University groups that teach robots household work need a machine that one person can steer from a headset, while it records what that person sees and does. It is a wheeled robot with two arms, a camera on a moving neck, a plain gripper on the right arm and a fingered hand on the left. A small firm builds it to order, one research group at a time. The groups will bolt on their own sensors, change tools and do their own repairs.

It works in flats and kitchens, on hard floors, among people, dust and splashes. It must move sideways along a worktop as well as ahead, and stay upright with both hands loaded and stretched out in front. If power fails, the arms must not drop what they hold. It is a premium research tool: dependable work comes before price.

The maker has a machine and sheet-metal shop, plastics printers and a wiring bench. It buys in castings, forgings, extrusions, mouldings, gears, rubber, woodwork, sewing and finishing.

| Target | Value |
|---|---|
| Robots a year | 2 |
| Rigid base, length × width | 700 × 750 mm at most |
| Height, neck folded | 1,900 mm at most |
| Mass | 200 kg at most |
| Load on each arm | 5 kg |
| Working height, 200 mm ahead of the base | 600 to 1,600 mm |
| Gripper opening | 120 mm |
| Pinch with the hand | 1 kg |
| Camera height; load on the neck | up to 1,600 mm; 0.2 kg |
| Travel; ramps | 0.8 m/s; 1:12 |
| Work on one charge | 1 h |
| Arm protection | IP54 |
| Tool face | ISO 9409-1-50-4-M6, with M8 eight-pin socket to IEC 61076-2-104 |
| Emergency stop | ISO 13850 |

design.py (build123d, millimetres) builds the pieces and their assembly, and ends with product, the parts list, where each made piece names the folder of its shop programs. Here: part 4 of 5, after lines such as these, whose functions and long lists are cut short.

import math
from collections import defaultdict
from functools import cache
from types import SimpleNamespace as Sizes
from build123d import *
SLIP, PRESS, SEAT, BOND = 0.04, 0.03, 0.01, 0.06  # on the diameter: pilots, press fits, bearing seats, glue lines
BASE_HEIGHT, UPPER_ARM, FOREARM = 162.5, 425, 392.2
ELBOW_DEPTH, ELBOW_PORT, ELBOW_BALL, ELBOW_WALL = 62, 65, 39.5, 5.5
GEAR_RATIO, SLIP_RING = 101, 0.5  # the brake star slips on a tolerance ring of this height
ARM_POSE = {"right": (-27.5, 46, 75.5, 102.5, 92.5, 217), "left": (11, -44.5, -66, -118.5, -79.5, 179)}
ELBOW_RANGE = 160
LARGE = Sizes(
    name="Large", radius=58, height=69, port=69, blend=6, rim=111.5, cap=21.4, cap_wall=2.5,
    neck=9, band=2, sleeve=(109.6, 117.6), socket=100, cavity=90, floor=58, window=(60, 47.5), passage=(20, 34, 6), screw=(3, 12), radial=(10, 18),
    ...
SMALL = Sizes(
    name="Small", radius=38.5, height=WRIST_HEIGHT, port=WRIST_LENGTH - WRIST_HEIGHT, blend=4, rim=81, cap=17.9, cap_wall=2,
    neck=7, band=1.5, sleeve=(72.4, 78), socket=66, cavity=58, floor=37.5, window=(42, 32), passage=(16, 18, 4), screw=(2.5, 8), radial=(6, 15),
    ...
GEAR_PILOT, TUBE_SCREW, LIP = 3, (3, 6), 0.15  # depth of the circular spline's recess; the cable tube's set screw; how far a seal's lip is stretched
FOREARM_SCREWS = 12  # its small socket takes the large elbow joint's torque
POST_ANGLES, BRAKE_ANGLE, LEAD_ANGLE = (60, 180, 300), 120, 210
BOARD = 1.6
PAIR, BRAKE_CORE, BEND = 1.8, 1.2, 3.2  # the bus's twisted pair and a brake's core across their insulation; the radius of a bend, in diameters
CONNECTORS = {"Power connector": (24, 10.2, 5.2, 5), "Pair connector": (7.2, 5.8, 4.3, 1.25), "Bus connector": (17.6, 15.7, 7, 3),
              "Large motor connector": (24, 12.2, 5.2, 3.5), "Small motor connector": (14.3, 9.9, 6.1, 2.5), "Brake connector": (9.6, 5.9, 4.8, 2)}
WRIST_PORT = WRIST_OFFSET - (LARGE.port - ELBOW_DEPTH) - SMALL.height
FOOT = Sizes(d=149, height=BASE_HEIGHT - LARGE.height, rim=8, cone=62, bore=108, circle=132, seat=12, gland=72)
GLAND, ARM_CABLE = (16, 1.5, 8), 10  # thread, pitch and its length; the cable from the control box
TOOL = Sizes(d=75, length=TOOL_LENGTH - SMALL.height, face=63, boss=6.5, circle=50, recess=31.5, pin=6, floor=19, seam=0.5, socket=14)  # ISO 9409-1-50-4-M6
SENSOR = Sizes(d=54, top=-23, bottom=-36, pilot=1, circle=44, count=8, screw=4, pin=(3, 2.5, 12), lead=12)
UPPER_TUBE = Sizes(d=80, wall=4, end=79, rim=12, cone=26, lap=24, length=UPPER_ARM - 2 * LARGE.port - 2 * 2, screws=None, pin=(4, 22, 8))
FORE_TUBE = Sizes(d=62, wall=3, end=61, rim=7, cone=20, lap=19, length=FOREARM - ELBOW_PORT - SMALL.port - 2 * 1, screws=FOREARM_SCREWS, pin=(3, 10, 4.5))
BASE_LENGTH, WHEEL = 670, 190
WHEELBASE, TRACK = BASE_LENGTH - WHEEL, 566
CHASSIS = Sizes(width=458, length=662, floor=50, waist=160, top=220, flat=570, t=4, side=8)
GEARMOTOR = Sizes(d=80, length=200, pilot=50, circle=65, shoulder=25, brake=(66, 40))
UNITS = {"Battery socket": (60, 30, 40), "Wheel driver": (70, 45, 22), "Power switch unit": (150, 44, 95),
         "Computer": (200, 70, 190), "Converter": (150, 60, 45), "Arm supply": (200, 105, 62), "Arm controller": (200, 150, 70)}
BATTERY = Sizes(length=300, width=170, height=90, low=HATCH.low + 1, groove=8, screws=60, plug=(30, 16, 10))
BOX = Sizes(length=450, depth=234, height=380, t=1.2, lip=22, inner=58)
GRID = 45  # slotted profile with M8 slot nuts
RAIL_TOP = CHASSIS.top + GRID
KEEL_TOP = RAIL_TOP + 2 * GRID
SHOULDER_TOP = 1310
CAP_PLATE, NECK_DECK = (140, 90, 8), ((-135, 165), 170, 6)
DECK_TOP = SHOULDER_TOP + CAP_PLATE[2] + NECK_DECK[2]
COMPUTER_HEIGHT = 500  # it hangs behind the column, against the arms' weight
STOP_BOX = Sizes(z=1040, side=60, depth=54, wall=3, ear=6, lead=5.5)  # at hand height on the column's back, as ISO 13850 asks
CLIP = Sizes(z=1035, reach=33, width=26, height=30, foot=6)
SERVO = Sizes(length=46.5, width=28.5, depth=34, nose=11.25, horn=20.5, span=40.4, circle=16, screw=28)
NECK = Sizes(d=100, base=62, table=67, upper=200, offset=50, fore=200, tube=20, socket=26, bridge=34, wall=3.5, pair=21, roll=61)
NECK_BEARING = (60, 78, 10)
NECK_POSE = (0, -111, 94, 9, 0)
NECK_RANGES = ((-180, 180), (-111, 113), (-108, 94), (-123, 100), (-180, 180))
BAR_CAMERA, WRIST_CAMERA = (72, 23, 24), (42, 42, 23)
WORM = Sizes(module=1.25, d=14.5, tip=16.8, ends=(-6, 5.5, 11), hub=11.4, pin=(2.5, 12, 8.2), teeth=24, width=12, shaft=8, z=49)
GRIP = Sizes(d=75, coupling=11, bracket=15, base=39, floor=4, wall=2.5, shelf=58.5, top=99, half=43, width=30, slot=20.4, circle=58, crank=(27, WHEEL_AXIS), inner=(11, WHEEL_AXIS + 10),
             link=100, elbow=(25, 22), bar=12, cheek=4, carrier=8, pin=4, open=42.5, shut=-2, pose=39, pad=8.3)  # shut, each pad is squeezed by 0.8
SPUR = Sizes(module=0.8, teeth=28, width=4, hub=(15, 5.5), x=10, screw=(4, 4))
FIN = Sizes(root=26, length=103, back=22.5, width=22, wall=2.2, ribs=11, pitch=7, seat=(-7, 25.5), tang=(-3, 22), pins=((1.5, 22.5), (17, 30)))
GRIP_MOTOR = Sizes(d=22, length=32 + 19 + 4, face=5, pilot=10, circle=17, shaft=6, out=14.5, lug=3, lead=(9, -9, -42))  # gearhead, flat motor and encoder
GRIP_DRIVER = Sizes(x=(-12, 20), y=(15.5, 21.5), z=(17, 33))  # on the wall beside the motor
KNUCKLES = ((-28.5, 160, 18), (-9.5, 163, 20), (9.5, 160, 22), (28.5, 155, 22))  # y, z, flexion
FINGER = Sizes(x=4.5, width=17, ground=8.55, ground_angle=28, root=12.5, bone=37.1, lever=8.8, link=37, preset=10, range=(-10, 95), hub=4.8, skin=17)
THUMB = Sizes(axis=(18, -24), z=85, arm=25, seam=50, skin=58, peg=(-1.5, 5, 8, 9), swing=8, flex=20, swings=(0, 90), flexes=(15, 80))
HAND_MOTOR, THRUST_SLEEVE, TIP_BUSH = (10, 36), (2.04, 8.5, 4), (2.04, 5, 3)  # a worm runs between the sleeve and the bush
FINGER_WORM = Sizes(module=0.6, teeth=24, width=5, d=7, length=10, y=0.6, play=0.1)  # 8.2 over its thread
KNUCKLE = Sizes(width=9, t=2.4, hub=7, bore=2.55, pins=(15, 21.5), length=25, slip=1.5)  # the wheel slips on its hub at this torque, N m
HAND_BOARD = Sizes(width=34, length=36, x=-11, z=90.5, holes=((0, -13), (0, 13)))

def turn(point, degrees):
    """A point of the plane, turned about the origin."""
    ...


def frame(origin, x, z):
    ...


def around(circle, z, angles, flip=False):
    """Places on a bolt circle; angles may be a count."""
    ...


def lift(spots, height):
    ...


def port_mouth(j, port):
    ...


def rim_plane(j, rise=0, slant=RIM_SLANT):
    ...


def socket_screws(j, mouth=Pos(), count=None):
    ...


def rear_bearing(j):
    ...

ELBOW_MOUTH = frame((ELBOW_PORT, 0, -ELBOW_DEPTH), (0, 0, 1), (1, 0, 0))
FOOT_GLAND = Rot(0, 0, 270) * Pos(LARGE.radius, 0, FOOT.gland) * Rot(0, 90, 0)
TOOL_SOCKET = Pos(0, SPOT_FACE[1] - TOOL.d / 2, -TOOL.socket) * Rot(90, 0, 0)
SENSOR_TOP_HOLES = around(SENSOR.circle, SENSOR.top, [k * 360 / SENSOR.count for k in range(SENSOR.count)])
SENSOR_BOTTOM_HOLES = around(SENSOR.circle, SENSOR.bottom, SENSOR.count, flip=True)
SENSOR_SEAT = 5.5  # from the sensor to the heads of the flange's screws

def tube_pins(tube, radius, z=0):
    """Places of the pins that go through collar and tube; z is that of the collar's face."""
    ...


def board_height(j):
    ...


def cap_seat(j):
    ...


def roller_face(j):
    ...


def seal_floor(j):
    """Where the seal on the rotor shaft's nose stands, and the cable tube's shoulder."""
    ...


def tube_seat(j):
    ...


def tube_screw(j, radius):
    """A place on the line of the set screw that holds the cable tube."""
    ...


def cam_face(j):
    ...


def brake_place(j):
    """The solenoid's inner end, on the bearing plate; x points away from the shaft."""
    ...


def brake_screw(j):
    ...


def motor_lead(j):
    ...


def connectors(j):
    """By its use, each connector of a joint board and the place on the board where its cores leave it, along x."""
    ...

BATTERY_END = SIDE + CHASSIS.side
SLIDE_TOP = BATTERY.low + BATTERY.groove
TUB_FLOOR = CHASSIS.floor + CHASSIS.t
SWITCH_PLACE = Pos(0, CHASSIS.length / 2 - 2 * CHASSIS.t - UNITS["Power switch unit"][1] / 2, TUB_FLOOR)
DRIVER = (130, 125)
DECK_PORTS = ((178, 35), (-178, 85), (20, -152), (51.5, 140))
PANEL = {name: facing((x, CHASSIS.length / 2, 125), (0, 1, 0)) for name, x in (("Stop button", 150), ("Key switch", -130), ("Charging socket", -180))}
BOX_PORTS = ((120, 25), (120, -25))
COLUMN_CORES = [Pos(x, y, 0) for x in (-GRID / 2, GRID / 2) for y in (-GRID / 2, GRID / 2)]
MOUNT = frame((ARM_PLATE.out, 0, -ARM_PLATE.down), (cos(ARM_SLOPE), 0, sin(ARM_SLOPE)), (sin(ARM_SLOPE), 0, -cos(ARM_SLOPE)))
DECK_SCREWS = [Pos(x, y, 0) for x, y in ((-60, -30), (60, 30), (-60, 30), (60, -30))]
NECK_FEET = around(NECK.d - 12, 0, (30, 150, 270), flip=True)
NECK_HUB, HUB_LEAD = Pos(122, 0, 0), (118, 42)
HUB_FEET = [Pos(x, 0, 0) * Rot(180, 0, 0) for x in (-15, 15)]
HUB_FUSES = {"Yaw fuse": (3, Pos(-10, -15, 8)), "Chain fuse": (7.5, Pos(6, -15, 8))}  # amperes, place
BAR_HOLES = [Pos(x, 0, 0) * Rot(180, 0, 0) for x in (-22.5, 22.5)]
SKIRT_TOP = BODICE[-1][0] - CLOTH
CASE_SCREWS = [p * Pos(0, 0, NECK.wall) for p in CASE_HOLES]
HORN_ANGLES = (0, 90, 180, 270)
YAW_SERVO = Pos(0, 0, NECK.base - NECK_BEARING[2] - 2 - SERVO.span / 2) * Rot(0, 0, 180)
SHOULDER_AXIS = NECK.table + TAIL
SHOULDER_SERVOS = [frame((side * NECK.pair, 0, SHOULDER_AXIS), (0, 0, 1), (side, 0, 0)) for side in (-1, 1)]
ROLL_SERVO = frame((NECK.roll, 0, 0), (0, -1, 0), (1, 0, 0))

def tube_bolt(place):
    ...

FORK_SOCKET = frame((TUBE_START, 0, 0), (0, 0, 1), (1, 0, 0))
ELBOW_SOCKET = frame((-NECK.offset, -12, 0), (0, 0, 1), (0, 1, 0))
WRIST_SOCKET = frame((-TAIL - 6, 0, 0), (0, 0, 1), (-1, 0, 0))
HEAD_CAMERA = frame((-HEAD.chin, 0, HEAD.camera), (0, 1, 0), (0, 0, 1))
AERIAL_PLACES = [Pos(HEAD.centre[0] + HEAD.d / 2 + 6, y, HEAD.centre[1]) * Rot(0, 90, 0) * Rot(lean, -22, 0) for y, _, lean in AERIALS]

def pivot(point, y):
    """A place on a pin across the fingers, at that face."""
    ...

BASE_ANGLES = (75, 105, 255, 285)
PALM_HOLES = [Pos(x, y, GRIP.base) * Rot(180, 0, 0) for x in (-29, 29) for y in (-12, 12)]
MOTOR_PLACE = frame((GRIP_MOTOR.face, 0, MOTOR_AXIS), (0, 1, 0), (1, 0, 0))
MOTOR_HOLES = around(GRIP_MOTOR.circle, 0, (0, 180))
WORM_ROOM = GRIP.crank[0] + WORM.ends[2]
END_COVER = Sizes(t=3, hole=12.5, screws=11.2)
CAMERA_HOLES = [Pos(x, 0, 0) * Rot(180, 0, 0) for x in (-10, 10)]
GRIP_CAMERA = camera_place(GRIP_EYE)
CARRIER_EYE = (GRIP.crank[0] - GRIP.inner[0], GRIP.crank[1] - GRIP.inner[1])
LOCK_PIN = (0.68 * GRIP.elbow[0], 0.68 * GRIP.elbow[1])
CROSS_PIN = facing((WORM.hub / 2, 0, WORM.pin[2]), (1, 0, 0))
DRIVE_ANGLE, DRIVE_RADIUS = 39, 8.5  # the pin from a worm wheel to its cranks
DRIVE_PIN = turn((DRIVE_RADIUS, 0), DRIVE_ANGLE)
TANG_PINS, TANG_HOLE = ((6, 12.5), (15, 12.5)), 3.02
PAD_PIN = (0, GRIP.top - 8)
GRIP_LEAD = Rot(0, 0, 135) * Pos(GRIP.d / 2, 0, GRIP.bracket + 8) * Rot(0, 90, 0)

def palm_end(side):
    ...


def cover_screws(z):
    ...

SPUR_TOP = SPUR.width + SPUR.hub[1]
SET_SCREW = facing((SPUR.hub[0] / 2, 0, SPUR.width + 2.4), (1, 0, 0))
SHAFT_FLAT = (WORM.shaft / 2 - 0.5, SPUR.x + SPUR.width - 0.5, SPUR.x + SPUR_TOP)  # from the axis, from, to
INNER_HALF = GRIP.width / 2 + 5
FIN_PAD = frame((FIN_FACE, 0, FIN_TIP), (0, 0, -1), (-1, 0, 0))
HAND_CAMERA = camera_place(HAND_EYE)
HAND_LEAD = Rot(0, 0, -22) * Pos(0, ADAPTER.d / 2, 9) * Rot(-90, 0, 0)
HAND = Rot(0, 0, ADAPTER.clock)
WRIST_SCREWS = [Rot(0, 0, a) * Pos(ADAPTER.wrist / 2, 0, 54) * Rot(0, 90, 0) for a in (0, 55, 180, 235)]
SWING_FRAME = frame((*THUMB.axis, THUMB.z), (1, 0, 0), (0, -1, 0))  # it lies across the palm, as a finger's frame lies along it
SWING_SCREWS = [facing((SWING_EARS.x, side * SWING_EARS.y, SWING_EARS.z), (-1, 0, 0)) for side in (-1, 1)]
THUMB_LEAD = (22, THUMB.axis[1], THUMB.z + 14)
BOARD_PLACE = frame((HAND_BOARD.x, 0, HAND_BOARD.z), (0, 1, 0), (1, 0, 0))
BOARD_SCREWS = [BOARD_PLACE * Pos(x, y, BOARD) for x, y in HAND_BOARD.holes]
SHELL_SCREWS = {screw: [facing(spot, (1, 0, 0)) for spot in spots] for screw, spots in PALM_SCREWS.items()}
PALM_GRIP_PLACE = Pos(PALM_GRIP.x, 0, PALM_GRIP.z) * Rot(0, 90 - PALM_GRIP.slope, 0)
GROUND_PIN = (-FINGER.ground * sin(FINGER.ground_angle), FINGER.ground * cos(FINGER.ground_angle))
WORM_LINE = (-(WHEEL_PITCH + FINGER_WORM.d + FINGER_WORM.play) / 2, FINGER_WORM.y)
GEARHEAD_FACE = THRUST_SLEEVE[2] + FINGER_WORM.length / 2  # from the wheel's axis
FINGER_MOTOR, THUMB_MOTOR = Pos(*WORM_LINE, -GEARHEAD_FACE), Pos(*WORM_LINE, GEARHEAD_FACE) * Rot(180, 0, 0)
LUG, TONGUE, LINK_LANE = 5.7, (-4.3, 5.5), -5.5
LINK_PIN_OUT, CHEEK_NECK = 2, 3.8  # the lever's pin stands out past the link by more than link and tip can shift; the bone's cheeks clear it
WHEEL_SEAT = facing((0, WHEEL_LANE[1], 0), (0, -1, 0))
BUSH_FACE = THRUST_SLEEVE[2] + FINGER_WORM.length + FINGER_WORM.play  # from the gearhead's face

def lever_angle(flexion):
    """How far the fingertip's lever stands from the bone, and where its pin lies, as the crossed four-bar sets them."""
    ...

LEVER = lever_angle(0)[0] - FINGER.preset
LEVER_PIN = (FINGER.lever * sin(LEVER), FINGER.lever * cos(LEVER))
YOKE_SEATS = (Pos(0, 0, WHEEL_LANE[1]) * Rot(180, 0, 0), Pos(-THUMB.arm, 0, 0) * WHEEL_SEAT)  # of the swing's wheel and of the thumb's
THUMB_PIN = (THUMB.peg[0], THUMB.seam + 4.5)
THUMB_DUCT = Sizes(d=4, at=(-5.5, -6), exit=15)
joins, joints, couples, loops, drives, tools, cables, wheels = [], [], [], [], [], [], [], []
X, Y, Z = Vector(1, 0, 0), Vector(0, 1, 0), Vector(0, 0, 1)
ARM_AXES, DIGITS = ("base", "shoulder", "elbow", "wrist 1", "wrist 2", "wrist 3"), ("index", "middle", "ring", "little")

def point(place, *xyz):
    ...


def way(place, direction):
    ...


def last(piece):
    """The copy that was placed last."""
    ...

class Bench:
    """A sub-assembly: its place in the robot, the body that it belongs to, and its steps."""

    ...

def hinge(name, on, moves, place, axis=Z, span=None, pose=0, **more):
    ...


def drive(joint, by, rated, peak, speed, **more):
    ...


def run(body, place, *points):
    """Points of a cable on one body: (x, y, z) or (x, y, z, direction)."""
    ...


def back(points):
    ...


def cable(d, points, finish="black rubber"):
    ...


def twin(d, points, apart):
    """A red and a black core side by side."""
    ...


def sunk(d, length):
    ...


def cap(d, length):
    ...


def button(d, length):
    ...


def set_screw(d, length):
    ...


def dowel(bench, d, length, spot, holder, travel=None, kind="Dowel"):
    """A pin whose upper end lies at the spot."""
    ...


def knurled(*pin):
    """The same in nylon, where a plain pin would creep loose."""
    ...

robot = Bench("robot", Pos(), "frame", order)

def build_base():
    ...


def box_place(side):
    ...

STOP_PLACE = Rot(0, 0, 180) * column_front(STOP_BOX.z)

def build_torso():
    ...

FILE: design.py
# ---------------------------------------------------------------- arms
def build_joint(name, j, casting, place, out, case, output, sense):
    """One joint module, built aside. case carries the housing, output the flange; sense is -1 where the housing is the link that moves."""
    size, rotor = j.name, f"{name} rotor"
    joint = Bench(f"{name} joint", place, case)
    housing = joint.fit(casting)
    _, front = joint.bearing(f"{size} rotor bearing", Pos(0, 0, j.wall[1] - j.bearing[2]), rotor, Z, 100, housing, "glue")
    stator = joint.fit(f"{size} stator", side=Z, travel=90, join=(housing, "glue"))
    armature = Bench(rotor, place, rotor)
    shaft = armature.fit(f"{size} rotor shaft")
    magnets = armature.fit(f"{size} rotor", Pos(0, 0, j.stack[0]), side=Z, travel=50, join=(shaft, "glue"))
    joint.take(armature, Z, 125)
    rear = Bench(f"{name} bearing plate", place, case)
    plate = rear.fit(f"{size} bearing plate")
    _, tail = rear.bearing(f"{size} rotor bearing", Pos(0, 0, rear_bearing(j)), rotor, -Z, 10, plate, "glue")
    rear.fit("Lead grommet", motor_lead(j), side=Z, travel=8, join=(plate, "press"))
    rear.fit(f"{size} brake solenoid", brake_place(j), side=Z, travel=5)
    rear.screws(sunk(2, 10 if j is LARGE else 8), [brake_screw(j)])
    joint.take(rear, Z, 55)
    joins.extend([ring, shaft, "press"] for ring in (front, tail))
    joint.fit(f"{size} lower standoff", *around(j.post_circle, j.plate[1], POST_ANGLES), side=Z, travel=60)
    clutch = joint.fit(f"{size} tolerance ring", Pos(0, 0, j.star[0]), side=Z, body=rotor, join=(shaft, "press"))
    joint.fit(f"{size} brake star", Pos(0, 0, j.star[0]), side=Z, body=rotor, join=(clutch, "press"))
    joint.fit(f"{size} motor encoder ring", side=Z, body=rotor, join=(shaft, "glue"))
    joint.fit(f"{size} shaft seal", Pos(0, 0, j.wall[0] + j.seal[2]) * Rot(180, 0, 0), side=-Z, travel=45, join=(housing, "press"))
    cam = joint.fit(f"{size} wave generator", side=-Z, travel=25, body=rotor)
    joint.fit(f"{size} circlip", Pos(0, 0, cam_face(j) - j.clip[1]), side=-Z, travel=10, body=rotor)
    end = joint.at(out, output)
    gear = [joint.put(f"{size} flexspline"), joint.put(f"{size} crossed roller outer ring"), end.put(f"{size} crossed roller inner ring"), end.put(f"{size} circular spline")]
    joint.step(gear, -Z, 45)
    joint.screws(cap(*j.gear_screw), around(j.gear_circle, roller_face(j), j.gear_count, flip=True), 45)
    cover = Bench(f"{name} output", out, output)
    flange = cover.fit(f"{size} output flange")
    cover.fit(f"{size} nose seal", Pos(0, 0, seal_floor(j)), side=Z, travel=12, join=(flange, "press"))
    end.take(cover, -Z, 15)
    end.screws(cap(*j.spline_screw), around(j.spline_circle, j.web, j.spline_count, flip=True))
    core = Bench(f"{name} cable tube", out, output)
    tube = core.fit(f"{size} cable tube")
    core.fit(f"{size} output encoder ring", Pos(0, 0, j.ring[1] + 0.5), side=Z, travel=5, join=(tube, "glue"))
    end.take(core, Z, 150)
    end.screws(set_screw(*TUBE_SCREW), [tube_screw(j, (tube_seat(j) - SLIP) / 2 + TUBE_SCREW[1])], j.socket / 2)
    drive_board = Bench(f"{name} board", place, case)
    board = drive_board.fit(f"{size} joint board", Pos(0, 0, board_height(j)))
    for piece, spot in connectors(j).values():
        drive_board.fit(piece, spot, side=Z, travel=5, join=(board, "solder"))
    joint.take(drive_board, Z, 40)
    joint.fit(f"{size} upper standoff", *around(j.post_circle, board_height(j) + BOARD, POST_ANGLES), side=Z)
    joint.fit(f"{size} cap gasket", Location(rim_plane(j)), side=Z, travel=50, join=(housing, "glue"))
    joint.fit(f"{size} cap", side=Z, travel=50)
    joint.screws(cap(j.post[0], 8), around(j.post_circle, cap_seat(j) + 3, POST_ANGLES), 20)
    hinge(rotor, case, rotor, place)
    couples.append({"follows": rotor, "drive": name, "ratio": sense * GEAR_RATIO, "between": [cam, gear[0 if sense < 0 else -1]], "unit": True})
    drive(name, (stator, magnets), *j.torque, 180, brake=True)
    wire_joint(j, place, case)
    return joint


def pole(j, use, pitches=0):
    """Where a core leaves its plug, so many pitches beside the middle, and its way."""
    piece, spot = connectors(j)[use]
    _, _, height, pitch = CONNECTORS[piece]
    return *point(spot, 0, pitches * pitch, height / 2), Vector(*way(spot, X))


def wire_joint(j, place, case):
    """The motor's and the brake's cores lie in a slack bow under the board, and rise round its edge to plugs on top of it."""
    r = BEND * j.lead

    def to_plug(use, pitches, level, heading):
        *end, outward = pole(j, use, pitches)
        x, y, z = Vector(*end) + outward * r
        return (*(Vector(x, y, level) - heading * r), heading), (x, y, level + r, Z), (x, y, z - r, Z), (*end, -outward)

    grommet = motor_lead(j).position
    chord = Vector(-j.rise[0] - grommet.X, -j.rise[1] - grommet.Y).normalized()
    away, toward, level = chord.rotate(Axis.Z, -35), chord.rotate(Axis.Z, 15), j.plate[1] + 1 + r
    for pitches, colour in ((-1, "red"), (0, "yellow"), (1, "blue")):
        x, y, _ = grommet + away.rotate(Axis.Z, 120 * pitches) * j.lead / math.sqrt(3)
        bow = Vector(x, y, level) + away * r + Z.cross(away) * pitches * j.lead / 2
        cable(j.lead, run(case, place, (x, y, j.stack[1] + j.winding, Z), (x, y, level - r, Z), (*bow, away), *to_plug("motor", pitches, level, toward)), f"{colour} plastic")
    length, width, height = j.solenoid
    for pitches, colour in ((-0.5, "red"), (0.5, "black")):
        start = run(case, place * brake_place(j), (length / 4 + pitches * 2, -width / 2, height / 2, -Y))
        cable(BRAKE_CORE, start + run(case, place, *to_plug("brake", pitches, j.plate[1] + height / 2, (X + Y).normalized())), f"{colour} plastic")


def close_socket(j, mouth, body, socket, count=None):
    """Radial screws into the spigot, and the band over them."""
    bench = robot.at(mouth, body)
    bench.screws(sunk(*j.screw), lift(socket_screws(j, count=count), -0.15))
    bench.fit(f"{j.name} sealing band", Pos(0, 0, -j.neck), in_place="wound", join=(socket, "press"))


def build_tube(name, j, tube, label, start, body):
    bench = Bench(name, start, body)
    floor = tube.cone - tube.lap
    pipe = bench.fit(f"{label} tube", Pos(0, 0, floor))
    far = Pos(0, 0, tube.length + 2 * floor) * Rot(0, 180, 0)
    for spot, side in ((Pos(), -Z), (far, Z)):
        collar = bench.fit(f"{label} collar", spot, side=side, travel=30, join=(pipe, "glue"))
        for pin in tube_pins(tube, j.radius - 0.2):
            dowel(bench, *tube.pin[:2], spot * pin, collar)
    robot.at(start).take(bench, Z, 20)


def from_plug(j, use, core):
    """The start of the bus's black core (0), its red one (1) or its pair (2)."""
    if j is SMALL:
        return [pole(j, use, (-1.5, -0.5, 1)[core])]
    return [pole(j, use, core - 0.5)] if core < 2 else [pole(j, f"{use} pair"), pole(j, use, 1.3)]


def through_shaft(j, place, case, output, core, lane, twist):
    """A core from its plug, over the board's hole and down the cable tube, where the cores wind round each other to meet the next joint."""
    start, twist = from_plug(j, "shaft", core), (twist + 180) % 360 - 180
    top = start[-1][2] - j.bend
    return run(case, place, *start, (0, lane, top, -Z)) + run(output, place, *((*turn((0, lane), twist * k / 3), top * (1 - k / 3), -Z) for k in (1, 2, 3)))


def through_port(j, place, case, core, lane):
    """A core from the other plug, past the board's flat and through the window into the side port."""
    start, r, out = from_plug(j, "port", core), BEND * max(j.core, PAIR), j.plate_seat / 2 + j.core / 2 + 0.2
    x, _, z, _ = start[-1]
    return run(case, place, *start, (out, lane, z - out + x, -Z), (out, lane, j.height + r, -Z), (out + r, lane, j.height, X))


def build_arm(label, mount):
    q, big, small = ARM_POSE[label], LARGE, SMALL
    names = [f"{label} {n}" for n in ARM_AXES]
    links = ["frame", *(f"{label} {n}" for n in ("shoulder link", "upper arm", "forearm", "wrist 1 link", "wrist 2 link", "tool"))]
    foot = mount * Rot(0, 0, 180 * (label == "right"))
    bench = robot.at(foot)
    bench.fit("Arm foot", side=Z)
    bench.screws(cap(8, 25), around(FOOT.circle, FOOT.seat, 4), 60)
    bench.screws("Cable gland", [FOOT_GLAND], 10)
    mouth, housings = mount * Pos(0, 0, FOOT.height), []
    for k in (0, 1):  # these two stand on their output flanges
        place, socket = mouth * Rot(0, 0, q[k]), last("Large housing" if k else "Arm foot")
        hinge(names[k], links[k], links[k + 1], place, span=(-360, 360), pose=q[k])
        robot.at(mouth).take(build_joint(names[k], big, "Large housing", place, mouth, links[k + 1], links[k], -1), Z, 20)
        close_socket(big, mouth, links[k], socket)
        housings.append(place)
        mouth = place * port_mouth(big, big.port)
    build_tube(f"{label} upper tube", big, UPPER_TUBE, "Upper arm", mouth, links[2])
    close_socket(big, mouth, links[2], last("Large housing"))
    place = housings[1] * Pos(UPPER_ARM, 0, 0) * Rot(0, 0, 180)
    for k, j, casting, port in ((2, big, "Large housing", big.port), (3, small, "Small housing", small.port), (4, small, "Long small housing", WRIST_PORT), (5, small, "Small housing", small.port)):
        if k > 3:
            place = out * frame((j.height, 0, -port), (0, 0, 1), (-1, 0, 0))
        out = place * Rot(0, 0, q[k] + 180 * (k == 2))
        hinge(names[k], links[k], links[k + 1], place, span=(-ELBOW_RANGE, ELBOW_RANGE) if k == 2 else (-360, 360), pose=q[k])
        robot.at(place).take(build_joint(names[k], j, casting, place, out, links[k], links[k + 1], 1), -X, 20)
        close_socket(j, place * port_mouth(j, port), links[k], last(casting))
        housings.append(place)
        if k == 2:
            elbow = out
            robot.at(out, links[3]).fit("Elbow", side=-Z, travel=20)
            close_socket(big, out, links[3], last("Elbow"))
            build_tube(f"{label} forearm tube", small, FORE_TUBE, "Forearm", out * ELBOW_MOUTH, links[3])
            close_socket(small, out * ELBOW_MOUTH, links[3], last("Elbow"), FOREARM_SCREWS)
            place = out * frame((FOREARM, 0, small.height - ELBOW_DEPTH), (-1, 0, 0), (0, 0, -1))
    end = Bench(f"{label} tool flange", out, links[6])
    shell = end.fit("Sensor housing")
    end.fit("Force sensor", side=-Z, travel=20)
    end.screws(cap(SENSOR.screw, 10), lift(SENSOR_TOP_HOLES, -TOOL.floor - SENSOR.top), 30)
    flange = end.fit("Tool flange", side=-Z, travel=10)
    end.screws(cap(SENSOR.screw, 12), lift(SENSOR_BOTTOM_HOLES, SENSOR_SEAT))
    end.screws("Tool socket", [TOOL_SOCKET], 12)
    robot.at(out).take(end, -Z, 20)
    close_socket(small, out, links[6], shell)
    face = out * Pos(0, 0, -TOOL.length) * Rot(180, 0, 0)
    tools.append({"on": flange, "at": point(face, 0, 0, 0), "payload_kg": 5})

    # the 48 V and bus harness, from board to board: two loose cores and a twisted pair, side by side
    side, sizes = 1 if label == "left" else -1, [big] * 3 + [small] * 3
    twists = (-q[0] - 90 * side, 180 - q[1], 180 + q[2], q[3], q[4], q[5] + 90)
    for core, colour in enumerate(("black plastic", "red plastic", "blue plastic")):
        (thick, wide), (thin, narrow) = ((j.core if core < 2 else PAIR, (core - 1) * (j.core + 0.1)) for j in (big, small))
        shaft = [through_shaft(j, housings[k], links[k + (k < 2)], links[k + (k > 1)], core, wide if k < 2 else narrow, twists[k]) for k, j in enumerate(sizes)]
        port = [through_port(j, housings[k], links[k + (k < 2)], core, wide if k < 3 else narrow) for k, j in enumerate(sizes)]
        inlet = run("frame", foot, (wide, GLAND[2] - big.radius, FOOT.gland, Y), (wide, -big.bend, FOOT.gland, Y), (wide, 0, FOOT.gland + big.bend, Z))
        upper = run(links[2], housings[1] * Pos(0, 0, big.height), *((UPPER_ARM * (k + 1) / 6, *turn((wide, 0), 45 * k), X) for k in (1, 2, 3)))
        fore = run(links[3], elbow, (0, narrow, -30, -Z), (32, narrow, -ELBOW_DEPTH, X))
        for points in (inlet + back(shaft[0]), port[0] + back(shaft[1]), port[1] + upper + back(port[2])):
            cable(thick, points, colour)
        for points in (shaft[2] + fore + back(port[3]), shaft[3] + back(port[4]), shaft[4] + back(port[5]), shaft[5] + run(links[6], out, (-narrow, 0, SENSOR.top, -Z))):
            cable(thin, points, colour)
    gland = run("frame", foot * FOOT_GLAND, (0, 0, 22, -Z), (0, 0, -GLAND[2], -Z))
    cable(2, run(links[6], out, (0, -3.5, SENSOR.top, Z), (0, -14, -12.5, -Y), (0, 9 - TOOL.d / 2, -TOOL.socket, -Y)))
    x, y = BOX_PORTS[0]
    riser = run("frame", box_place(side), (BOX.t + UNITS["Arm controller"][2], side * 45, 275, X), (x, y, 335, Z), (x, y, BOX.height + 15, Z))
    held = (side * (GRID + CLIP.reach), GRID / 2)
    riser += run("frame", Pos(), (side * 72, GRID / 2, 860, Z), (side * 72, GRID / 2, SKIRT_TOP + 12, Z), (*held, CLIP.z - CLIP.height / 2, Z), (*held, CLIP.z + CLIP.height / 2, Z), (side * 112, 72, 1104), (side * 186, 128, 1120, X * side))
    cable(ARM_CABLE, riser + gland)
    return face, links[6], [(links[2], housings[1]), (links[3], elbow)]


# ---------------------------------------------------------------- neck
def fit_servo(bench, name, spot, angle, moves, side):
    units = bench.pair(name, name + " horn", spot, moves, side, 45, spot * Rot(0, 0, angle))
    bench.screws(cap(2.5, 8), [spot * p for p in CASE_SCREWS], 40 if spot is YAW_SERVO else None)
    return units


def bolt_tube(bench, socket):
    bench.screws(cap(3, 30), [tube_bolt(socket)])
    bench.screws("Lock nut M3", [tube_bolt(socket) * Pos(0, 0, -NECK.socket) * Rot(180, 0, 0)], 6)


def build_neck():
    q, stall = NECK_POSE, (4.1, 8.2, 4.1, 4.1, 1.5)
    names = [f"neck {n}" for n in ("yaw", "shoulder", "elbow", "pitch", "roll")]
    links = ["frame", "neck table", "neck upper link", "neck forelink", "neck wrist", "head"]
    bench = robot.at(Pos(0, 0, SHOULDER_TOP))
    bench.fit("Cap plate", side=Z)
    bench.screws(sunk(8, 20), lift(COLUMN_CORES, CAP_PLATE[2]))
    floor, board = Pos(0, 0, DECK_TOP), Pos(0, 0, -NECK_DECK[2])
    base = Bench("neck base", floor, "frame")
    shell = base.fit("Neck base")
    servos = [fit_servo(base, "Servo", YAW_SERVO, q[0], links[1], -Z)]
    _, ring = base.bearing("Turntable bearing", Pos(0, 0, NECK.base - NECK_BEARING[2]), links[1], Z, 15, shell, "glue")
    base.fit("Neck deck", board, side=-Z)
    base.screws("Tapping screw 2.9x13", lift([board * p for p in NECK_FEET], -3))
    holder = base.fit("Neck hub", NECK_HUB, side=Z)
    for fuse, (_, spot) in HUB_FUSES.items():
        base.fit(fuse, NECK_HUB * spot, side=Z, travel=10, join=(holder, "press"))
    base.screws(button(3, 10), [board * NECK_HUB * p for p in HUB_FEET])
    robot.take(base, Z)
    robot.at(floor).screws(button(4, 12), DECK_SCREWS)
    table = robot.at(floor * Rot(0, 0, q[0]), links[1])
    table.fit("Turntable", side=Z, join=(ring, "glue"))
    table.screws(cap(2, 6), around(SERVO.circle, NECK.base - NECK_BEARING[2] - 2 + NECK.wall, HORN_ANGLES), 20)
    servos.append([fit_servo(table, "Servo", spot, side * q[1], links[2], Z) for side, spot in zip((-1, 1), SHOULDER_SERVOS)][1])
    axes = [floor, table.place * frame((0, 0, SHOULDER_AXIS), (0, 0, 1), (1, 0, 0))]
    arms = (("Shoulder fork", NECK.pair + SERVO.span / 2, "Upper neck tube", "Elbow block", ELBOW_SOCKET, Pos(NECK.upper, NECK.offset, 0) * Rot(0, 0, 90)),
            ("Elbow fork", SERVO.span / 2, "Fore neck tube", "Wrist block", WRIST_SOCKET, Pos(NECK.fore, 0, 0)),
            ("Wrist fork", SERVO.span / 2, None, None, None, ROLL_SERVO))
    for k, (yoke, half, tube, holder, socket, spot) in enumerate(arms, 1):
        link = Bench(links[k + 1], axes[k] * Rot(0, 0, q[k]), links[k + 1])
        link.fit(yoke)
        if tube:
            link.fit(tube, FORK_SOCKET, side=X)
            link.fit(holder, spot, side=X)
            bolt_tube(link, FORK_SOCKET)
            bolt_tube(link, spot * socket)
        servos.append(fit_servo(link, "Servo" if tube else "Roll servo", spot, q[k + 1], links[k + 2], Vector(*way(spot, X))))
        bench = robot.at(link.place, link.body)
        bench.take(link, Y if k == 1 else -Y if k == 2 else X, 70)
        bench.screws(cap(2, 6), around(SERVO.circle, half + NECK.wall, HORN_ANGLES) + around(SERVO.circle, -half - NECK.wall, HORN_ANGLES, flip=True))
        axes.append(link.place * spot)
    head = Bench("head", axes[4] * Rot(0, 0, q[4]) * Pos(0, 0, SERVO.span / 2), "head")
    shell = head.fit("Head")
    for piece, spot in zip(("Long aerial", "Short aerial"), AERIAL_PLACES):
        head.screws(piece, [spot], 10, join=(shell, "glue"))
    eye = head.fit("Bar camera", HEAD_CAMERA, side=Z)
    head.screws(cap(3, 10), lift([HEAD_CAMERA * p for p in BAR_HOLES], 5))
    bench = robot.at(head.place, "head")
    bench.take(head, Z)
    bench.screws(cap(2, 6), around(SERVO.circle, NECK.wall, (0, 180)), 50)
    unfolded = {1: {"after": {names[2]: -190}}, 3: {"after": {names[1]: 85, names[2]: -60}}}  # these two have their whole range once the neck has left its rest
    for k, name in enumerate(names):
        hinge(name, links[k], links[k + 1], axes[k], span=NECK_RANGES[k], pose=q[k], **unfolded.get(k, {}))
        # Rated is half the stall torque, which such servos give for minutes only; one servo is named for the shoulder's pair
        drive(name, servos[k], stall[k] / 2, stall[k], 276 if k < 4 else 360)
    tools.append({"on": eye, "at": point(head.place * HEAD_CAMERA, 0, 0, BAR_CAMERA[2]), "payload_kg": 0.2})

    # the servos' daisy chain
    hub = NECK_HUB.position.X
    cable(2.5, run("frame", floor, (hub - 10, 0, 20, Z), (hub - 34, 26, 58), (62, 58, 44), (SERVO.screw, 54, YAW_SERVO.position.Z, -Y), (SERVO.screw, 38, YAW_SERVO.position.Z, -Y), (12, SERVO.width / 2, YAW_SERVO.position.Z, -Y)))
    loop = ((hub - 2, 0, 20, Z), (hub - 14, -22, 52), (112, -62, 40), (146, -58, 22), (150, -22, 44), (128, -18, 78), (100, -48, 84), (86, -82, 52), (62, -80, 50))  # 430 mm: enough to wrap round the base either way
    cable(3.5, run("frame", floor, *loop) + run(links[1], table.place, (38, -48, 80), (30, -SERVO.width / 2, 86, Y)))
    cable(3, run(links[1], table.place, (-13, -SERVO.width / 2, 88, -Y), (0, -27, 88, X), (13, -SERVO.width / 2, 88, Y)))
    upper, fore = axes[1] * Rot(0, 0, q[1]), axes[2] * Rot(0, 0, q[2])
    cable(2.5, run(links[1], table.place, (-33, -SERVO.width / 2, 95, -Y), (-54, -24, 98)) + run(links[2], upper, (20, 0, -58), (48, 0, -50), (85, 0, -22), (165, 14, -30)) + run(links[2], axes[2], (-17, 12, -30), (-17, 5, -SERVO.depth / 2, Z)))
    cable(2.5, run(links[2], axes[2], (-17, -5, SERVO.depth / 2, Z), (-14, -3, 32)) + run(links[3], fore, (25, 0, 34), (80, 0, 19), (150, 0, 24)) + run(links[3], axes[3], (-26, 0, 31), (-17, 0, SERVO.depth / 2, -Z)))
    cable(2.5, run(links[3], axes[3], (-17, 0, -SERVO.depth / 2, -Z), (-10, 0, -34)) + run(links[4], axes[3] * Rot(0, 0, q[3]), (35, 0, -36), (54, 0, -28), (NECK.roll, 0, -SERVO.width / 2, Z)))
    return head.place


# ---------------------------------------------------------------- gripper
def build_gripper(face, body):
    worm_body, motor_body, opened = "gripper worm shaft", "gripper motor", GRIP.pose
    bench = robot.at(face, body)
    plate = Bench("coupling", face, body)
    coupling = plate.fit("Gripper coupling")
    dowel(plate, TOOL.pin, 12, around(TOOL.circle, -6, (270,), flip=True)[0], coupling)
    bench.take(plate, Z)
    bench.screws(cap(6, 12), around(TOOL.circle, GRIP.coupling - 6.5, 4))
    eye = Bench("gripper camera", face, body)
    bracket = eye.fit("Camera bracket")
    eye.fit("Bracket spacer", *around(GRIP.circle, GRIP.coupling, BASE_ANGLES), side=Z, travel=6, join=(bracket, "glue"))
    fit_wrist_camera(eye, GRIP_CAMERA)
    bench.take(eye, Z)
    grip = Bench("gripper", face, body)
    palm = grip.fit("Gripper palm")
    along = frame((0, 0, WORM.z), (0, 0, 1), (1, 0, 0))
    fingers = ((1, "Right-hand", Pos(), "jaw"), (-1, "Left-hand", Rot(0, 0, 180), "second jaw"))
    spur = along * Pos(0, 0, SPUR.x)
    wheel = grip.fit("Worm shaft gear", spur, side=-Z, body=worm_body)
    worms = [grip.fit(f"{label} worm", spin * Pos(GRIP.crank[0], 0, 0) * along, side=-Z, travel=25, body=worm_body) for _, label, spin, _ in fingers]
    shaft = grip.fit("Worm shaft", along, side=X, travel=2 * GRIP.half + 3, body=worm_body)
    grip.screws(set_screw(*SPUR.screw), [spur * SET_SCREW * Pos(0, 0, SHAFT_FLAT[0] + SPUR.screw[1] - SPUR.hub[0] / 2)], body=worm_body)
    for (_, _, spin, _), worm in zip(fingers, worms):
        spot, outward = spin * Pos(GRIP.crank[0], 0, 0) * along, Vector(*way(spin, X))
        pin = dowel(grip.at(face, worm_body), *WORM.pin[:2], spot * Rot(0, 0, 180) * CROSS_PIN * Pos(0, 0, (WORM.pin[1] - WORM.hub) / 2), shaft)
        _, ring = grip.bearing("Worm bearing", spin * along * Pos(0, 0, WORM_ROOM), worm_body, outward, 10, palm, "glue")
        joins.extend([[pin, worm, "press"], [ring, shaft, "press"]])
        grip.fit("End cover", spin * palm_end(1), side=outward, travel=5)
        grip.screws(sunk(2.5, 8), [spin * palm_end(1) * p for p in cover_screws(END_COVER.t)])
    grip.fit("Gripper floor", side=-Z, travel=25)
    grip.screws(button(3, 10), lift(PALM_HOLES, GRIP.floor))
    mesh = MOTOR_PLACE * Rot(0, 0, 180 / SPUR.teeth - 90)
    motor = grip.pair("Gripper gearmotor", "Gripper gearmotor shaft", MOTOR_PLACE, motor_body, -Z, 20, mesh)
    grip.screws(sunk(2.5, 8), lift([MOTOR_PLACE * p for p in MOTOR_HOLES], GRIP_MOTOR.lug))
    spur = mesh * Pos(0, 0, SPUR.x - GRIP_MOTOR.face)
    pinion = grip.fit("Motor gear", spur, body=motor_body, path=[way(face, X * (SPUR_TOP + 0.5)), way(face, -Z * 20)])
    grip.screws(set_screw(*SPUR.screw), [spur * SET_SCREW * Pos(0, 0, GRIP_MOTOR.shaft / 2 - 0.5 + SPUR.screw[1] - SPUR.hub[0] / 2)], body=motor_body)
    hinge(worm_body, body, worm_body, face * along)
    hinge(motor_body, body, motor_body, face * MOTOR_PLACE)
    for (hand, label, spin, jaw), worm in zip(fingers, worms):
        side, flat = face * spin, Location(Plane.XZ)
        crank = Bench(f"{jaw} crank", side * Pos(GRIP.crank[0], 0, GRIP.crank[1]) * Rot(0, opened, 0), f"{jaw} crank")
        cheek = crank.fit("Crank", flat * Pos(0, 0, -WORM.width / 2 - GRIP.cheek))
        sector = crank.fit(f"{label} worm wheel", flat * Rot(0, 0, DRIVE_ANGLE), side=-Y)
        outer = crank.fit("Outer link", side=-Y)
        other = crank.fit("Crank", flat * Pos(0, 0, WORM.width / 2), side=-Y)
        for spot, middle in ((DRIVE_PIN, sector), (LOCK_PIN, outer), (GRIP.elbow, outer)):
            pin = dowel(crank, GRIP.pin, 20, pivot(spot, 10), cheek)
            joins.extend([pin, held, "press"] for held in (other, middle))
        here = grip.at(side)
        here.take(crank, Z, 60)
        dowel(here, GRIP.pin, 30, pivot(GRIP.crank, GRIP.width / 2), palm)
        inner = side * Pos(GRIP.inner[0], 0, GRIP.inner[1]) * Rot(0, opened, 0)
        link = grip.at(inner, f"{jaw} inner link").fit("Inner link", side=Z, travel=70)
        dowel(here, GRIP.pin, 40, pivot(GRIP.inner, INNER_HALF), palm)
        tip = Bench(f"{jaw} tip", inner * Pos(0, 0, GRIP.link) * Rot(0, -opened, 0), f"{jaw} tip")
        carrier = tip.fit("Tip carrier", flat)
        holder = tip.fit("Fin holder", side=Z, travel=15)
        for spot in TANG_PINS:
            dowel(tip, 3, 26, pivot(spot, FIN.width / 2 + 2), carrier)
        fin = tip.fit("Fin", side=Z, travel=26)
        for spot in FIN.pins:
            knurled(tip, 3, 26, pivot(spot, FIN.width / 2 + 2), fin)
        tip.fit("Fin pad", FIN_PAD, side=-X, travel=5, join=(fin, "glue"))
        here.take(tip, Z, 30)
        dowel(grip.at(tip.place, f"{jaw} inner link"), GRIP.pin, 26, pivot((0, 0), 13), link)
        dowel(grip.at(tip.place, crank.body), GRIP.pin, 20, pivot(CARRIER_EYE, 10), outer)
        hinge(jaw, body, crank.body, crank.place, Y, (GRIP.shut, GRIP.open) if hand > 0 else None, opened)
        hinge(f"{jaw} inner link", body, f"{jaw} inner link", inner, Y)
        hinge(tip.body, f"{jaw} inner link", tip.body, tip.place, Y)
        loops.append({"between": [tip.body, crank.body], "at": point(tip.place, CARRIER_EYE[0], 0, CARRIER_EYE[1]), "axis": way(side, Y)})
        couples.append({"follows": worm_body, "drive": jaw, "ratio": WORM.teeth, "between": [worm, sector]} if hand > 0 else {"follows": jaw, "drive": worm_body, "ratio": 1 / WORM.teeth, "between": [sector, worm]})
    couples.append({"follows": motor_body, "drive": worm_body, "ratio": -1, "between": [pinion, wheel]})
    drive("jaw", motor, 5, 25, 70)  # both fingers together; the peak is 125 N at each pad, a pulse at standstill that the worms then hold
    grip.fit("Palm pad", side=Z)
    dowel(grip, GRIP.pin, 30, pivot(PAD_PIN, GRIP.width / 2), palm)
    cup = bench.fit("Gripper base", side=Z, travel=10)
    bench.screws("Lead grommet", [GRIP_LEAD], 8, join=(cup, "press"))
    bench.fit("Gripper driver", side=Z, travel=22, join=(cup, "glue"))
    bench.take(grip, Z, 30)
    bench.screws(cap(4, 35), around(GRIP.circle, GRIP.base, BASE_ANGLES))
    end, middle = GRIP_DRIVER.x[0], sum(GRIP_DRIVER.y) / 2
    cable(3, tool_lead(face, body) + run(body, face, (-15, 66, 5)) + run(body, face * GRIP_LEAD, (0, 0, 12, -Z), (0, 0, -6, -Z)) + run(body, face, (end, middle, GRIP_LEAD.position.Z, X)))
    cable(2.5, run(body, face * MOTOR_PLACE, (*GRIP_MOTOR.lead, Z)) + run(body, face, (end, middle, GRIP_DRIVER.z[0] + 2, X)))


def tool_lead(face, body):
    return run(body, face * Rot(180, 0, 0) * Pos(0, 0, TOOL.length) * TOOL_SOCKET, (0, 0, 2.5, Z), (0, 0, 7, Z))


def fit_wrist_camera(bench, spot):
    ahead = Vector(*way(spot, Z))
    camera = bench.fit("Wrist camera", spot, side=ahead)
    bench.fit("Wrist camera glass", spot, side=ahead, travel=5, join=(camera, "glue"))
    bench.screws(cap(3, 10), lift([spot * p for p in CAMERA_HOLES], 5), 30)


# ---------------------------------------------------------------- hand
def worm_drive(bench, name, spot, holder):
    """A gearmotor glued in its bore. The worm's side load and thrust go into a bronze bearing at each of its ends, past the gearhead's own."""
    rotor, ahead = f"{name} worm", Vector(*way(spot, Z))
    bench.fit("Worm bush", spot * Pos(0, 0, BUSH_FACE), side=-ahead, travel=60, join=(holder, "glue"))
    unit = Bench(f"{name} motor", bench.place, bench.body)
    motor = unit.pair("Finger gearmotor", "Finger gearmotor shaft", spot, rotor)
    sleeve = unit.fit("Thrust sleeve", spot, side=ahead, travel=18)
    worm = unit.fit("Finger worm", spot * Pos(0, 0, THRUST_SLEEVE[2] + FINGER_WORM.play / 2), side=ahead, travel=13, body=rotor, join=(motor[1], "press"))
    bench.take(unit, -ahead, 60)
    joins.extend([piece, holder, "glue"] for piece in (motor[0], sleeve))
    hinge(rotor, bench.body, rotor, bench.place * spot)
    return motor, worm


def slipping_wheel(bench, seat, hub):
    outward = Vector(*way(seat, Z))
    ring = bench.fit("Knuckle tolerance ring", seat, side=outward, travel=9, join=(hub, "press"))
    return bench.fit("Finger worm wheel", seat, side=outward, travel=9, join=(ring, "press"))


def worm_couple(name, motor, worm, wheel):
    """1.35 mN m through 64:1 at 72 % and 24:1 at 40 %. The peak is 9 N at a fingertip, a pulse that the worm then holds."""
    couples.append({"follows": f"{name} worm", "drive": name, "ratio": FINGER_WORM.teeth, "between": [worm, wheel], "unit": True})
    drive(name, motor, 0.6, 1.2, 210)


def build_finger(name, knuckle, flexion, body):
    finger = Bench(name, knuckle, body)
    holder = finger.fit("Finger frame")
    motor, worm = worm_drive(finger, name, FINGER_MOTOR, holder)
    angle, lever = lever_angle(flexion)
    bone = Bench(f"{name} bone", knuckle * Rot(0, flexion, 0), f"{name} bone")
    limb = bone.fit("Finger bone")
    hub = bone.fit("Knuckle", side=-Z, travel=15)
    for z in KNUCKLE.pins:
        knurled(bone, 2.5, 10, pivot((0, z), FINGER.width / 2), limb)
    wheel = slipping_wheel(bone, WHEEL_SEAT, hub)
    tip = bone.at(bone.place * Pos(0, 0, FINGER.bone) * Rot(0, angle - LEVER, 0), f"{name} tip")
    end = Bench(tip.body, tip.place, tip.body)
    pad = end.fit("Fingertip")
    end.fit("Finger skin", side=Z + X * 0.1, travel=30, join=(pad, "glue"))
    span = Vector(lever[0] - GROUND_PIN[0], 0, lever[1] - GROUND_PIN[1])
    end.at(knuckle, f"{name} link").fit("Finger link", frame((GROUND_PIN[0], LINK_LANE + 1, GROUND_PIN[1]), span, (0, -1, 0)), side=-Y, travel=10)
    knurled(end, 2, 10, pivot(LEVER_PIN, LINK_LANE - LINK_PIN_OUT), pad)
    bone.take(end, X + Z, 40)
    knurled(bone, 2.5, 16, pivot((0, FINGER.bone), 8), limb)
    finger.take(bone, X + Z, 30)
    knurled(finger, 2.5, 16, pivot((0, 0), 8), holder)
    knurled(finger, 2, 6, pivot(GROUND_PIN, -FINGER.width / 2), holder)
    hinge(name, body, bone.body, knuckle, Y, FINGER.range, flexion)
    hinge(tip.body, bone.body, tip.body, tip.place, Y)
    hinge(f"{name} link", body, f"{name} link", knuckle * Pos(GROUND_PIN[0], LINK_LANE + 0.5, GROUND_PIN[1]), Y)
    loops.append({"between": [f"{name} link", tip.body], "at": point(knuckle, lever[0], LINK_LANE + 0.5, lever[1]), "axis": way(knuckle, Y)})
    worm_couple(name, motor, worm, wheel)
    return finger

def build_hand(face, body):
    bench = robot.at(face, body)
    wrist = Bench("hand adapter", face, body)
    adapter = wrist.fit("Hand adapter")
    knurled(wrist, TOOL.pin, 12, around(TOOL.circle, -6, (270,), flip=True)[0], adapter)
    fit_wrist_camera(wrist, HAND_CAMERA)
    bench.take(wrist, Z)
    bench.screws(cap(6, 16), around(TOOL.circle, 8, 4), 60)
    flange, face = face, face * HAND
    bench = robot.at(face, body)
    hand = Bench("hand", face, body)
    hand.fit("Hand back")
    hand.fit("Hand board", BOARD_PLACE, side=X)
    hand.screws("Tapping screw 2.2x6.5", BOARD_SCREWS)
    top = HAND_BOARD.x + BOARD
    for k, (name, (y, z, flexion)) in enumerate(zip(DIGITS, KNUCKLES)):
        hand.take(build_finger(f"{name} finger", face * Pos(FINGER.x, y, z), flexion, body), X, 30)
        tail = (FINGER.x + WORM_LINE[0], y + WORM_LINE[1], z - GEARHEAD_FACE - HAND_MOTOR[1])
        plug = (math.copysign(13, y), HAND_BOARD.z + (11 if k in (1, 2) else 0))
        twin(0.9, run(body, face, (*tail, -Z), (-2, plug[0], plug[1] + 3.5, -Z), (-5.5, *plug, -X), (top, *plug, -X)), way(face, Y))
    front = Bench("hand front", face, body)
    front.fit("Palm grip", PALM_GRIP_PLACE, side=X, travel=5, join=(front.fit("Hand front"), "glue"))
    swing = Bench("swing frame", face * SWING_FRAME, body)
    holder = swing.fit("Swing frame")
    swing_drive = worm_drive(swing, "thumb swing", FINGER_MOTOR, holder)
    yoke = Bench("thumb yoke", face * Pos(*THUMB.axis, THUMB.z) * Rot(0, 0, 90 + THUMB.swing), "thumb yoke")
    arm = yoke.fit("Thumb yoke")
    swing_wheel, wheel = (slipping_wheel(yoke, seat, arm) for seat in YOKE_SEATS)
    thumb = Bench("thumb", yoke.place * Pos(-THUMB.arm, 0, 0) * Rot(0, -THUMB.flex, 0), "thumb")
    digit = thumb.fit("Thumb")
    hinge("thumb swing", body, yoke.body, yoke.place, span=THUMB.swings, pose=THUMB.swing)
    hinge("thumb", yoke.body, "thumb", thumb.place, -Y, THUMB.flexes, THUMB.flex)
    worm_couple("thumb swing", *swing_drive, swing_wheel)
    worm_couple("thumb", *worm_drive(thumb, "thumb", THUMB_MOTOR, digit), wheel)
    end = thumb.fit("Thumb tip", side=Z, travel=12)
    knurled(thumb, 2.5, 16, pivot(THUMB_PIN, 8), end)
    thumb.fit("Thumb skin", side=Z + X * 0.3, travel=15, join=(end, "glue"))
    yoke.at(thumb.place).take(thumb, Z - X * 0.5, 30)
    knurled(yoke.at(thumb.place, "thumb"), 2.5, 16, pivot((0, 0), 8), digit)
    swing.take(yoke, X + Z, 30)
    knurled(swing, 2.5, 16, pivot((0, 0), 8), holder)
    front.take(swing, -X, 40)
    front.screws("Tapping screw 2.2x9.5", [SWING_FRAME * p for p in SWING_SCREWS])
    hand.take(front, X, 30)
    for (d, length), spots in SHELL_SCREWS.items():
        hand.screws(f"Tapping screw {d}x{length}", spots, 32)
    bench.take(hand, Z, 20)
    bench.screws("Tapping screw 2.9x13", WRIST_SCREWS)

    # the thumb's two leads and the hand's own
    row, tail = HAND_BOARD.z - 11, GEARHEAD_FACE + HAND_MOTOR[1]
    x, y, z = point(SWING_FRAME, *WORM_LINE, -tail)
    twin(0.9, run(body, face, (x, y, z, Y), (x - 4, y + 4, z, -X), (x - 8, y, z, -Y), (x - 8, -9.5, row + 2, -Y), (x - 11.5, -13, row + 1, -X), (top, -13, row, -X)), way(face, Z))
    (x, y), z = THUMB_DUCT.at, THUMB_DUCT.exit
    over = Vector(x, y) - Vector(*WORM_LINE)
    inside = run("thumb", thumb.place, (*WORM_LINE, tail, Z), (*(Vector(*WORM_LINE, tail + 4) + over / 2), over), (x, y, tail, -Z), (x, y, z + 3, -Z), (x + 3, y, z, X), (4, y, z, X))
    x, y, z = THUMB_LEAD
    slack = run("thumb yoke", yoke.place, (-17, -12, 22), (-6, -17, 21))  # enough for the swing and the flexion together
    twin(0.9, inside + slack + run(body, face, (x + 3, y, z, -X), (4, y, z, -X), (-1, y + 4, z - 3, Y - Z * 0.5), (-1, -6.8, row + 3.5, -Z), (-4.5, -6.8, row, -X), (top, -6.8, row, -X)), way(face, Y + Z))
    cable(3, tool_lead(flange, body) + run(body, flange, (12, 58, -10, Z)) + run(body, flange * HAND_LEAD, (0, 0, 4, -Z), (0, 0, -25, -Z)) + run(body, flange, (0, 0, 21, Z), (4, 0, 59, Z)) + run(body, face, (4, 7, 75), (top, 13, HAND_BOARD.z - 11, -X)))


def build_robot():
    build_base()
    build_torso()
    top = Pos(0, 0, SHOULDER_TOP)
    right = build_arm("right", top * Rot(0, 0, 180) * MOUNT)
    left = build_arm("left", top * MOUNT)
    head = build_neck()
    build_gripper(*right[:2])
    build_hand(*left[:2])
    wire_base()
    wire_column(head, right, left)


def wire(d, *points, finish="black rubber", place=Pos()):
    cable(d, run("frame", place, *points), finish)


COMPUTER_TOP = COMPUTER_HEIGHT + UNITS["Computer"][0] / 2


def wire_base():
    unit, driver = TUB_FLOOR + UNITS["Power switch unit"][2], TUB_FLOOR + UNITS["Wheel driver"][2]
    inlet = SWITCH_PLACE.position.Y - UNITS["Power switch unit"][1] / 2
    row, plug, axle = inlet + 8, SLIDE_TOP + UNITS["Battery socket"][2] / 2, WHEELBASE / 2
    socket = BATTERY_END - BATTERY.length - UNITS["Battery socket"][1]
    twin(9, run("frame", Pos(), (socket, 0, plug, -X), (socket - 34, 36, plug, Y), (socket - 8, 104, plug), (-34, 132, plug), (0, 176, plug, Y), (0, inlet, plug, Y)), (0, 0, 1))
    for side in (1, -1):
        wire(9, (side * 66, row, unit, Z), (side * 82, row - 38, 187), (side * 130, 156, 160), (side * 142, DRIVER[1], 105, -Z), (side * 142, DRIVER[1], driver, -Z))
        wire(9, (side * 26, row, unit, Z), (side * 27, row - 40, 192, -Y), (side * 60, 20, 194), (side * 126, -90, 188), (side * 142, -DRIVER[1], 135, -Z), (side * 142, -DRIVER[1], driver, -Z))
        for end in (-1, 1):
            wire(8, (side * (DRIVER[0] - UNITS["Wheel driver"][0] / 2), end * (DRIVER[1] - 12), TUB_FLOOR + 14, X * -side), (side * 60, end * 138, 85), (side * 56, end * (axle - GEARMOTOR.brake[0] / 2), WHEEL / 2, Y * end))
            wire(5, (side * 112, end * (DRIVER[1] + 12), driver, Z), (side * 96, end * 139, 99), (side * 73, end * 150, 104), (side * 68, end * (axle - GEARMOTOR.brake[0] / 2 + 1), WHEEL / 2 + 8, Y * end), finish="grey plastic")
        (x, y), (bx, by), box = DECK_PORTS[side < 0], BOX_PORTS[1], box_place(side)
        supply, control = (BOX.t + UNITS[name][2] for name in ("Arm supply", "Arm controller"))
        for d, shift, start, ending, colour in ((8, -3, 44, ((bx - 18, side * 45, 78), (supply, side * 70, 90, -X)), "red plastic"),
                                                (4, 4, 54, ((bx, side * 30, 130), (control, side * 45, 170, -X)), "yellow plastic")):
            feed = run("frame", Pos(), (side * start, row, unit, Z), (side * (start + 8), row - 38, 190), (side * (start + 72), y + 76, 190), (x + side * (2 * shift - 10), y + 30, 187, Vector(0.4 * side, -1, 0)), (x + side * shift, y, CHASSIS.top - 2, Z))
            cable(d, feed + run("frame", box, (bx + shift, by, 20, Z), *ending), colour)
        wire(6, (supply, side * 150, 110, X), (102, side * 150, 145, Z), (control, side * 150, 180, -X), finish="red plastic", place=box)
        net = run("frame", Pos(), (side * 25, 215, COMPUTER_TOP, Z), (side * 60, 195, 690), (side * 140, 150, 722))
        cable(5, net + run("frame", box, (bx, by, BOX.height + 22, -Z), (bx, by, BOX.height - 20, -Z), (bx + 4, side * 20 - 25, 270), (control, side * 45, 225, -X)), "blue plastic")
    for d, name, end, top, colour in ((4, "Stop button", 62, 168, "yellow plastic"), (4, "Key switch", -62, 164, "black rubber"), (5, "Charging socket", -50, 180, "red plastic")):
        x = PANEL[name].position.X
        wire(d, (x, row + 10, 135, Z), ((x + end) / 2, row + 14, top + 6, X * math.copysign(1, -x)), (end, row + 20, unit, -Z), finish=colour)
    x, y = DECK_PORTS[2]
    wire(5, (-12, row, unit, Z), (-12, row - 30, 186, -Y), (x, y + 26, 186, -Y), (x, y, 212, Z), (x, y, 226, Z), (x + 22, y + 2, 248, X), (x + 46, -179, 248, -Y), finish="red plastic")
    x, y = DECK_PORTS[3]

    def from_tub(k):
        """Three leads rise side by side between the keel and the left control box."""
        return ((7 * k + 5, row, unit, Z), (7 * k + 5, row - 26, 170, -Y), (7 * k + 5, 176, 170, -Y), (x - 21, y + 6 * k, 180, X + Z * 0.5), (x, y + 6 * k, 210, Z), (x, y + 6 * k, KEEL_TOP, Z))

    low = COMPUTER_TOP - UNITS["Computer"][0]
    wire(4, *from_tub(1), (x, y + 6, low + 15, Z), (UNITS["Computer"][1] / 2, y + 14, low + 40, -X), finish="blue plastic")
    wire(4.5, *from_tub(0), (x, y, low + 43, Z), (UNITS["Computer"][1] / 2, y, low + 60, -X), finish="red plastic")
    cable(4, run("frame", Pos(), *from_tub(-1), (x, y - 6, BOX.height + RAIL_TOP, Z), (x, 38, 880, Z), (x, 38, SKIRT_TOP + 35, Z))
          + run("frame", STOP_PLACE, (-48, -8, 14), (-STOP_BOX.side / 2, 0, 25, X), (-10, 0, 25, X)), "yellow plastic")
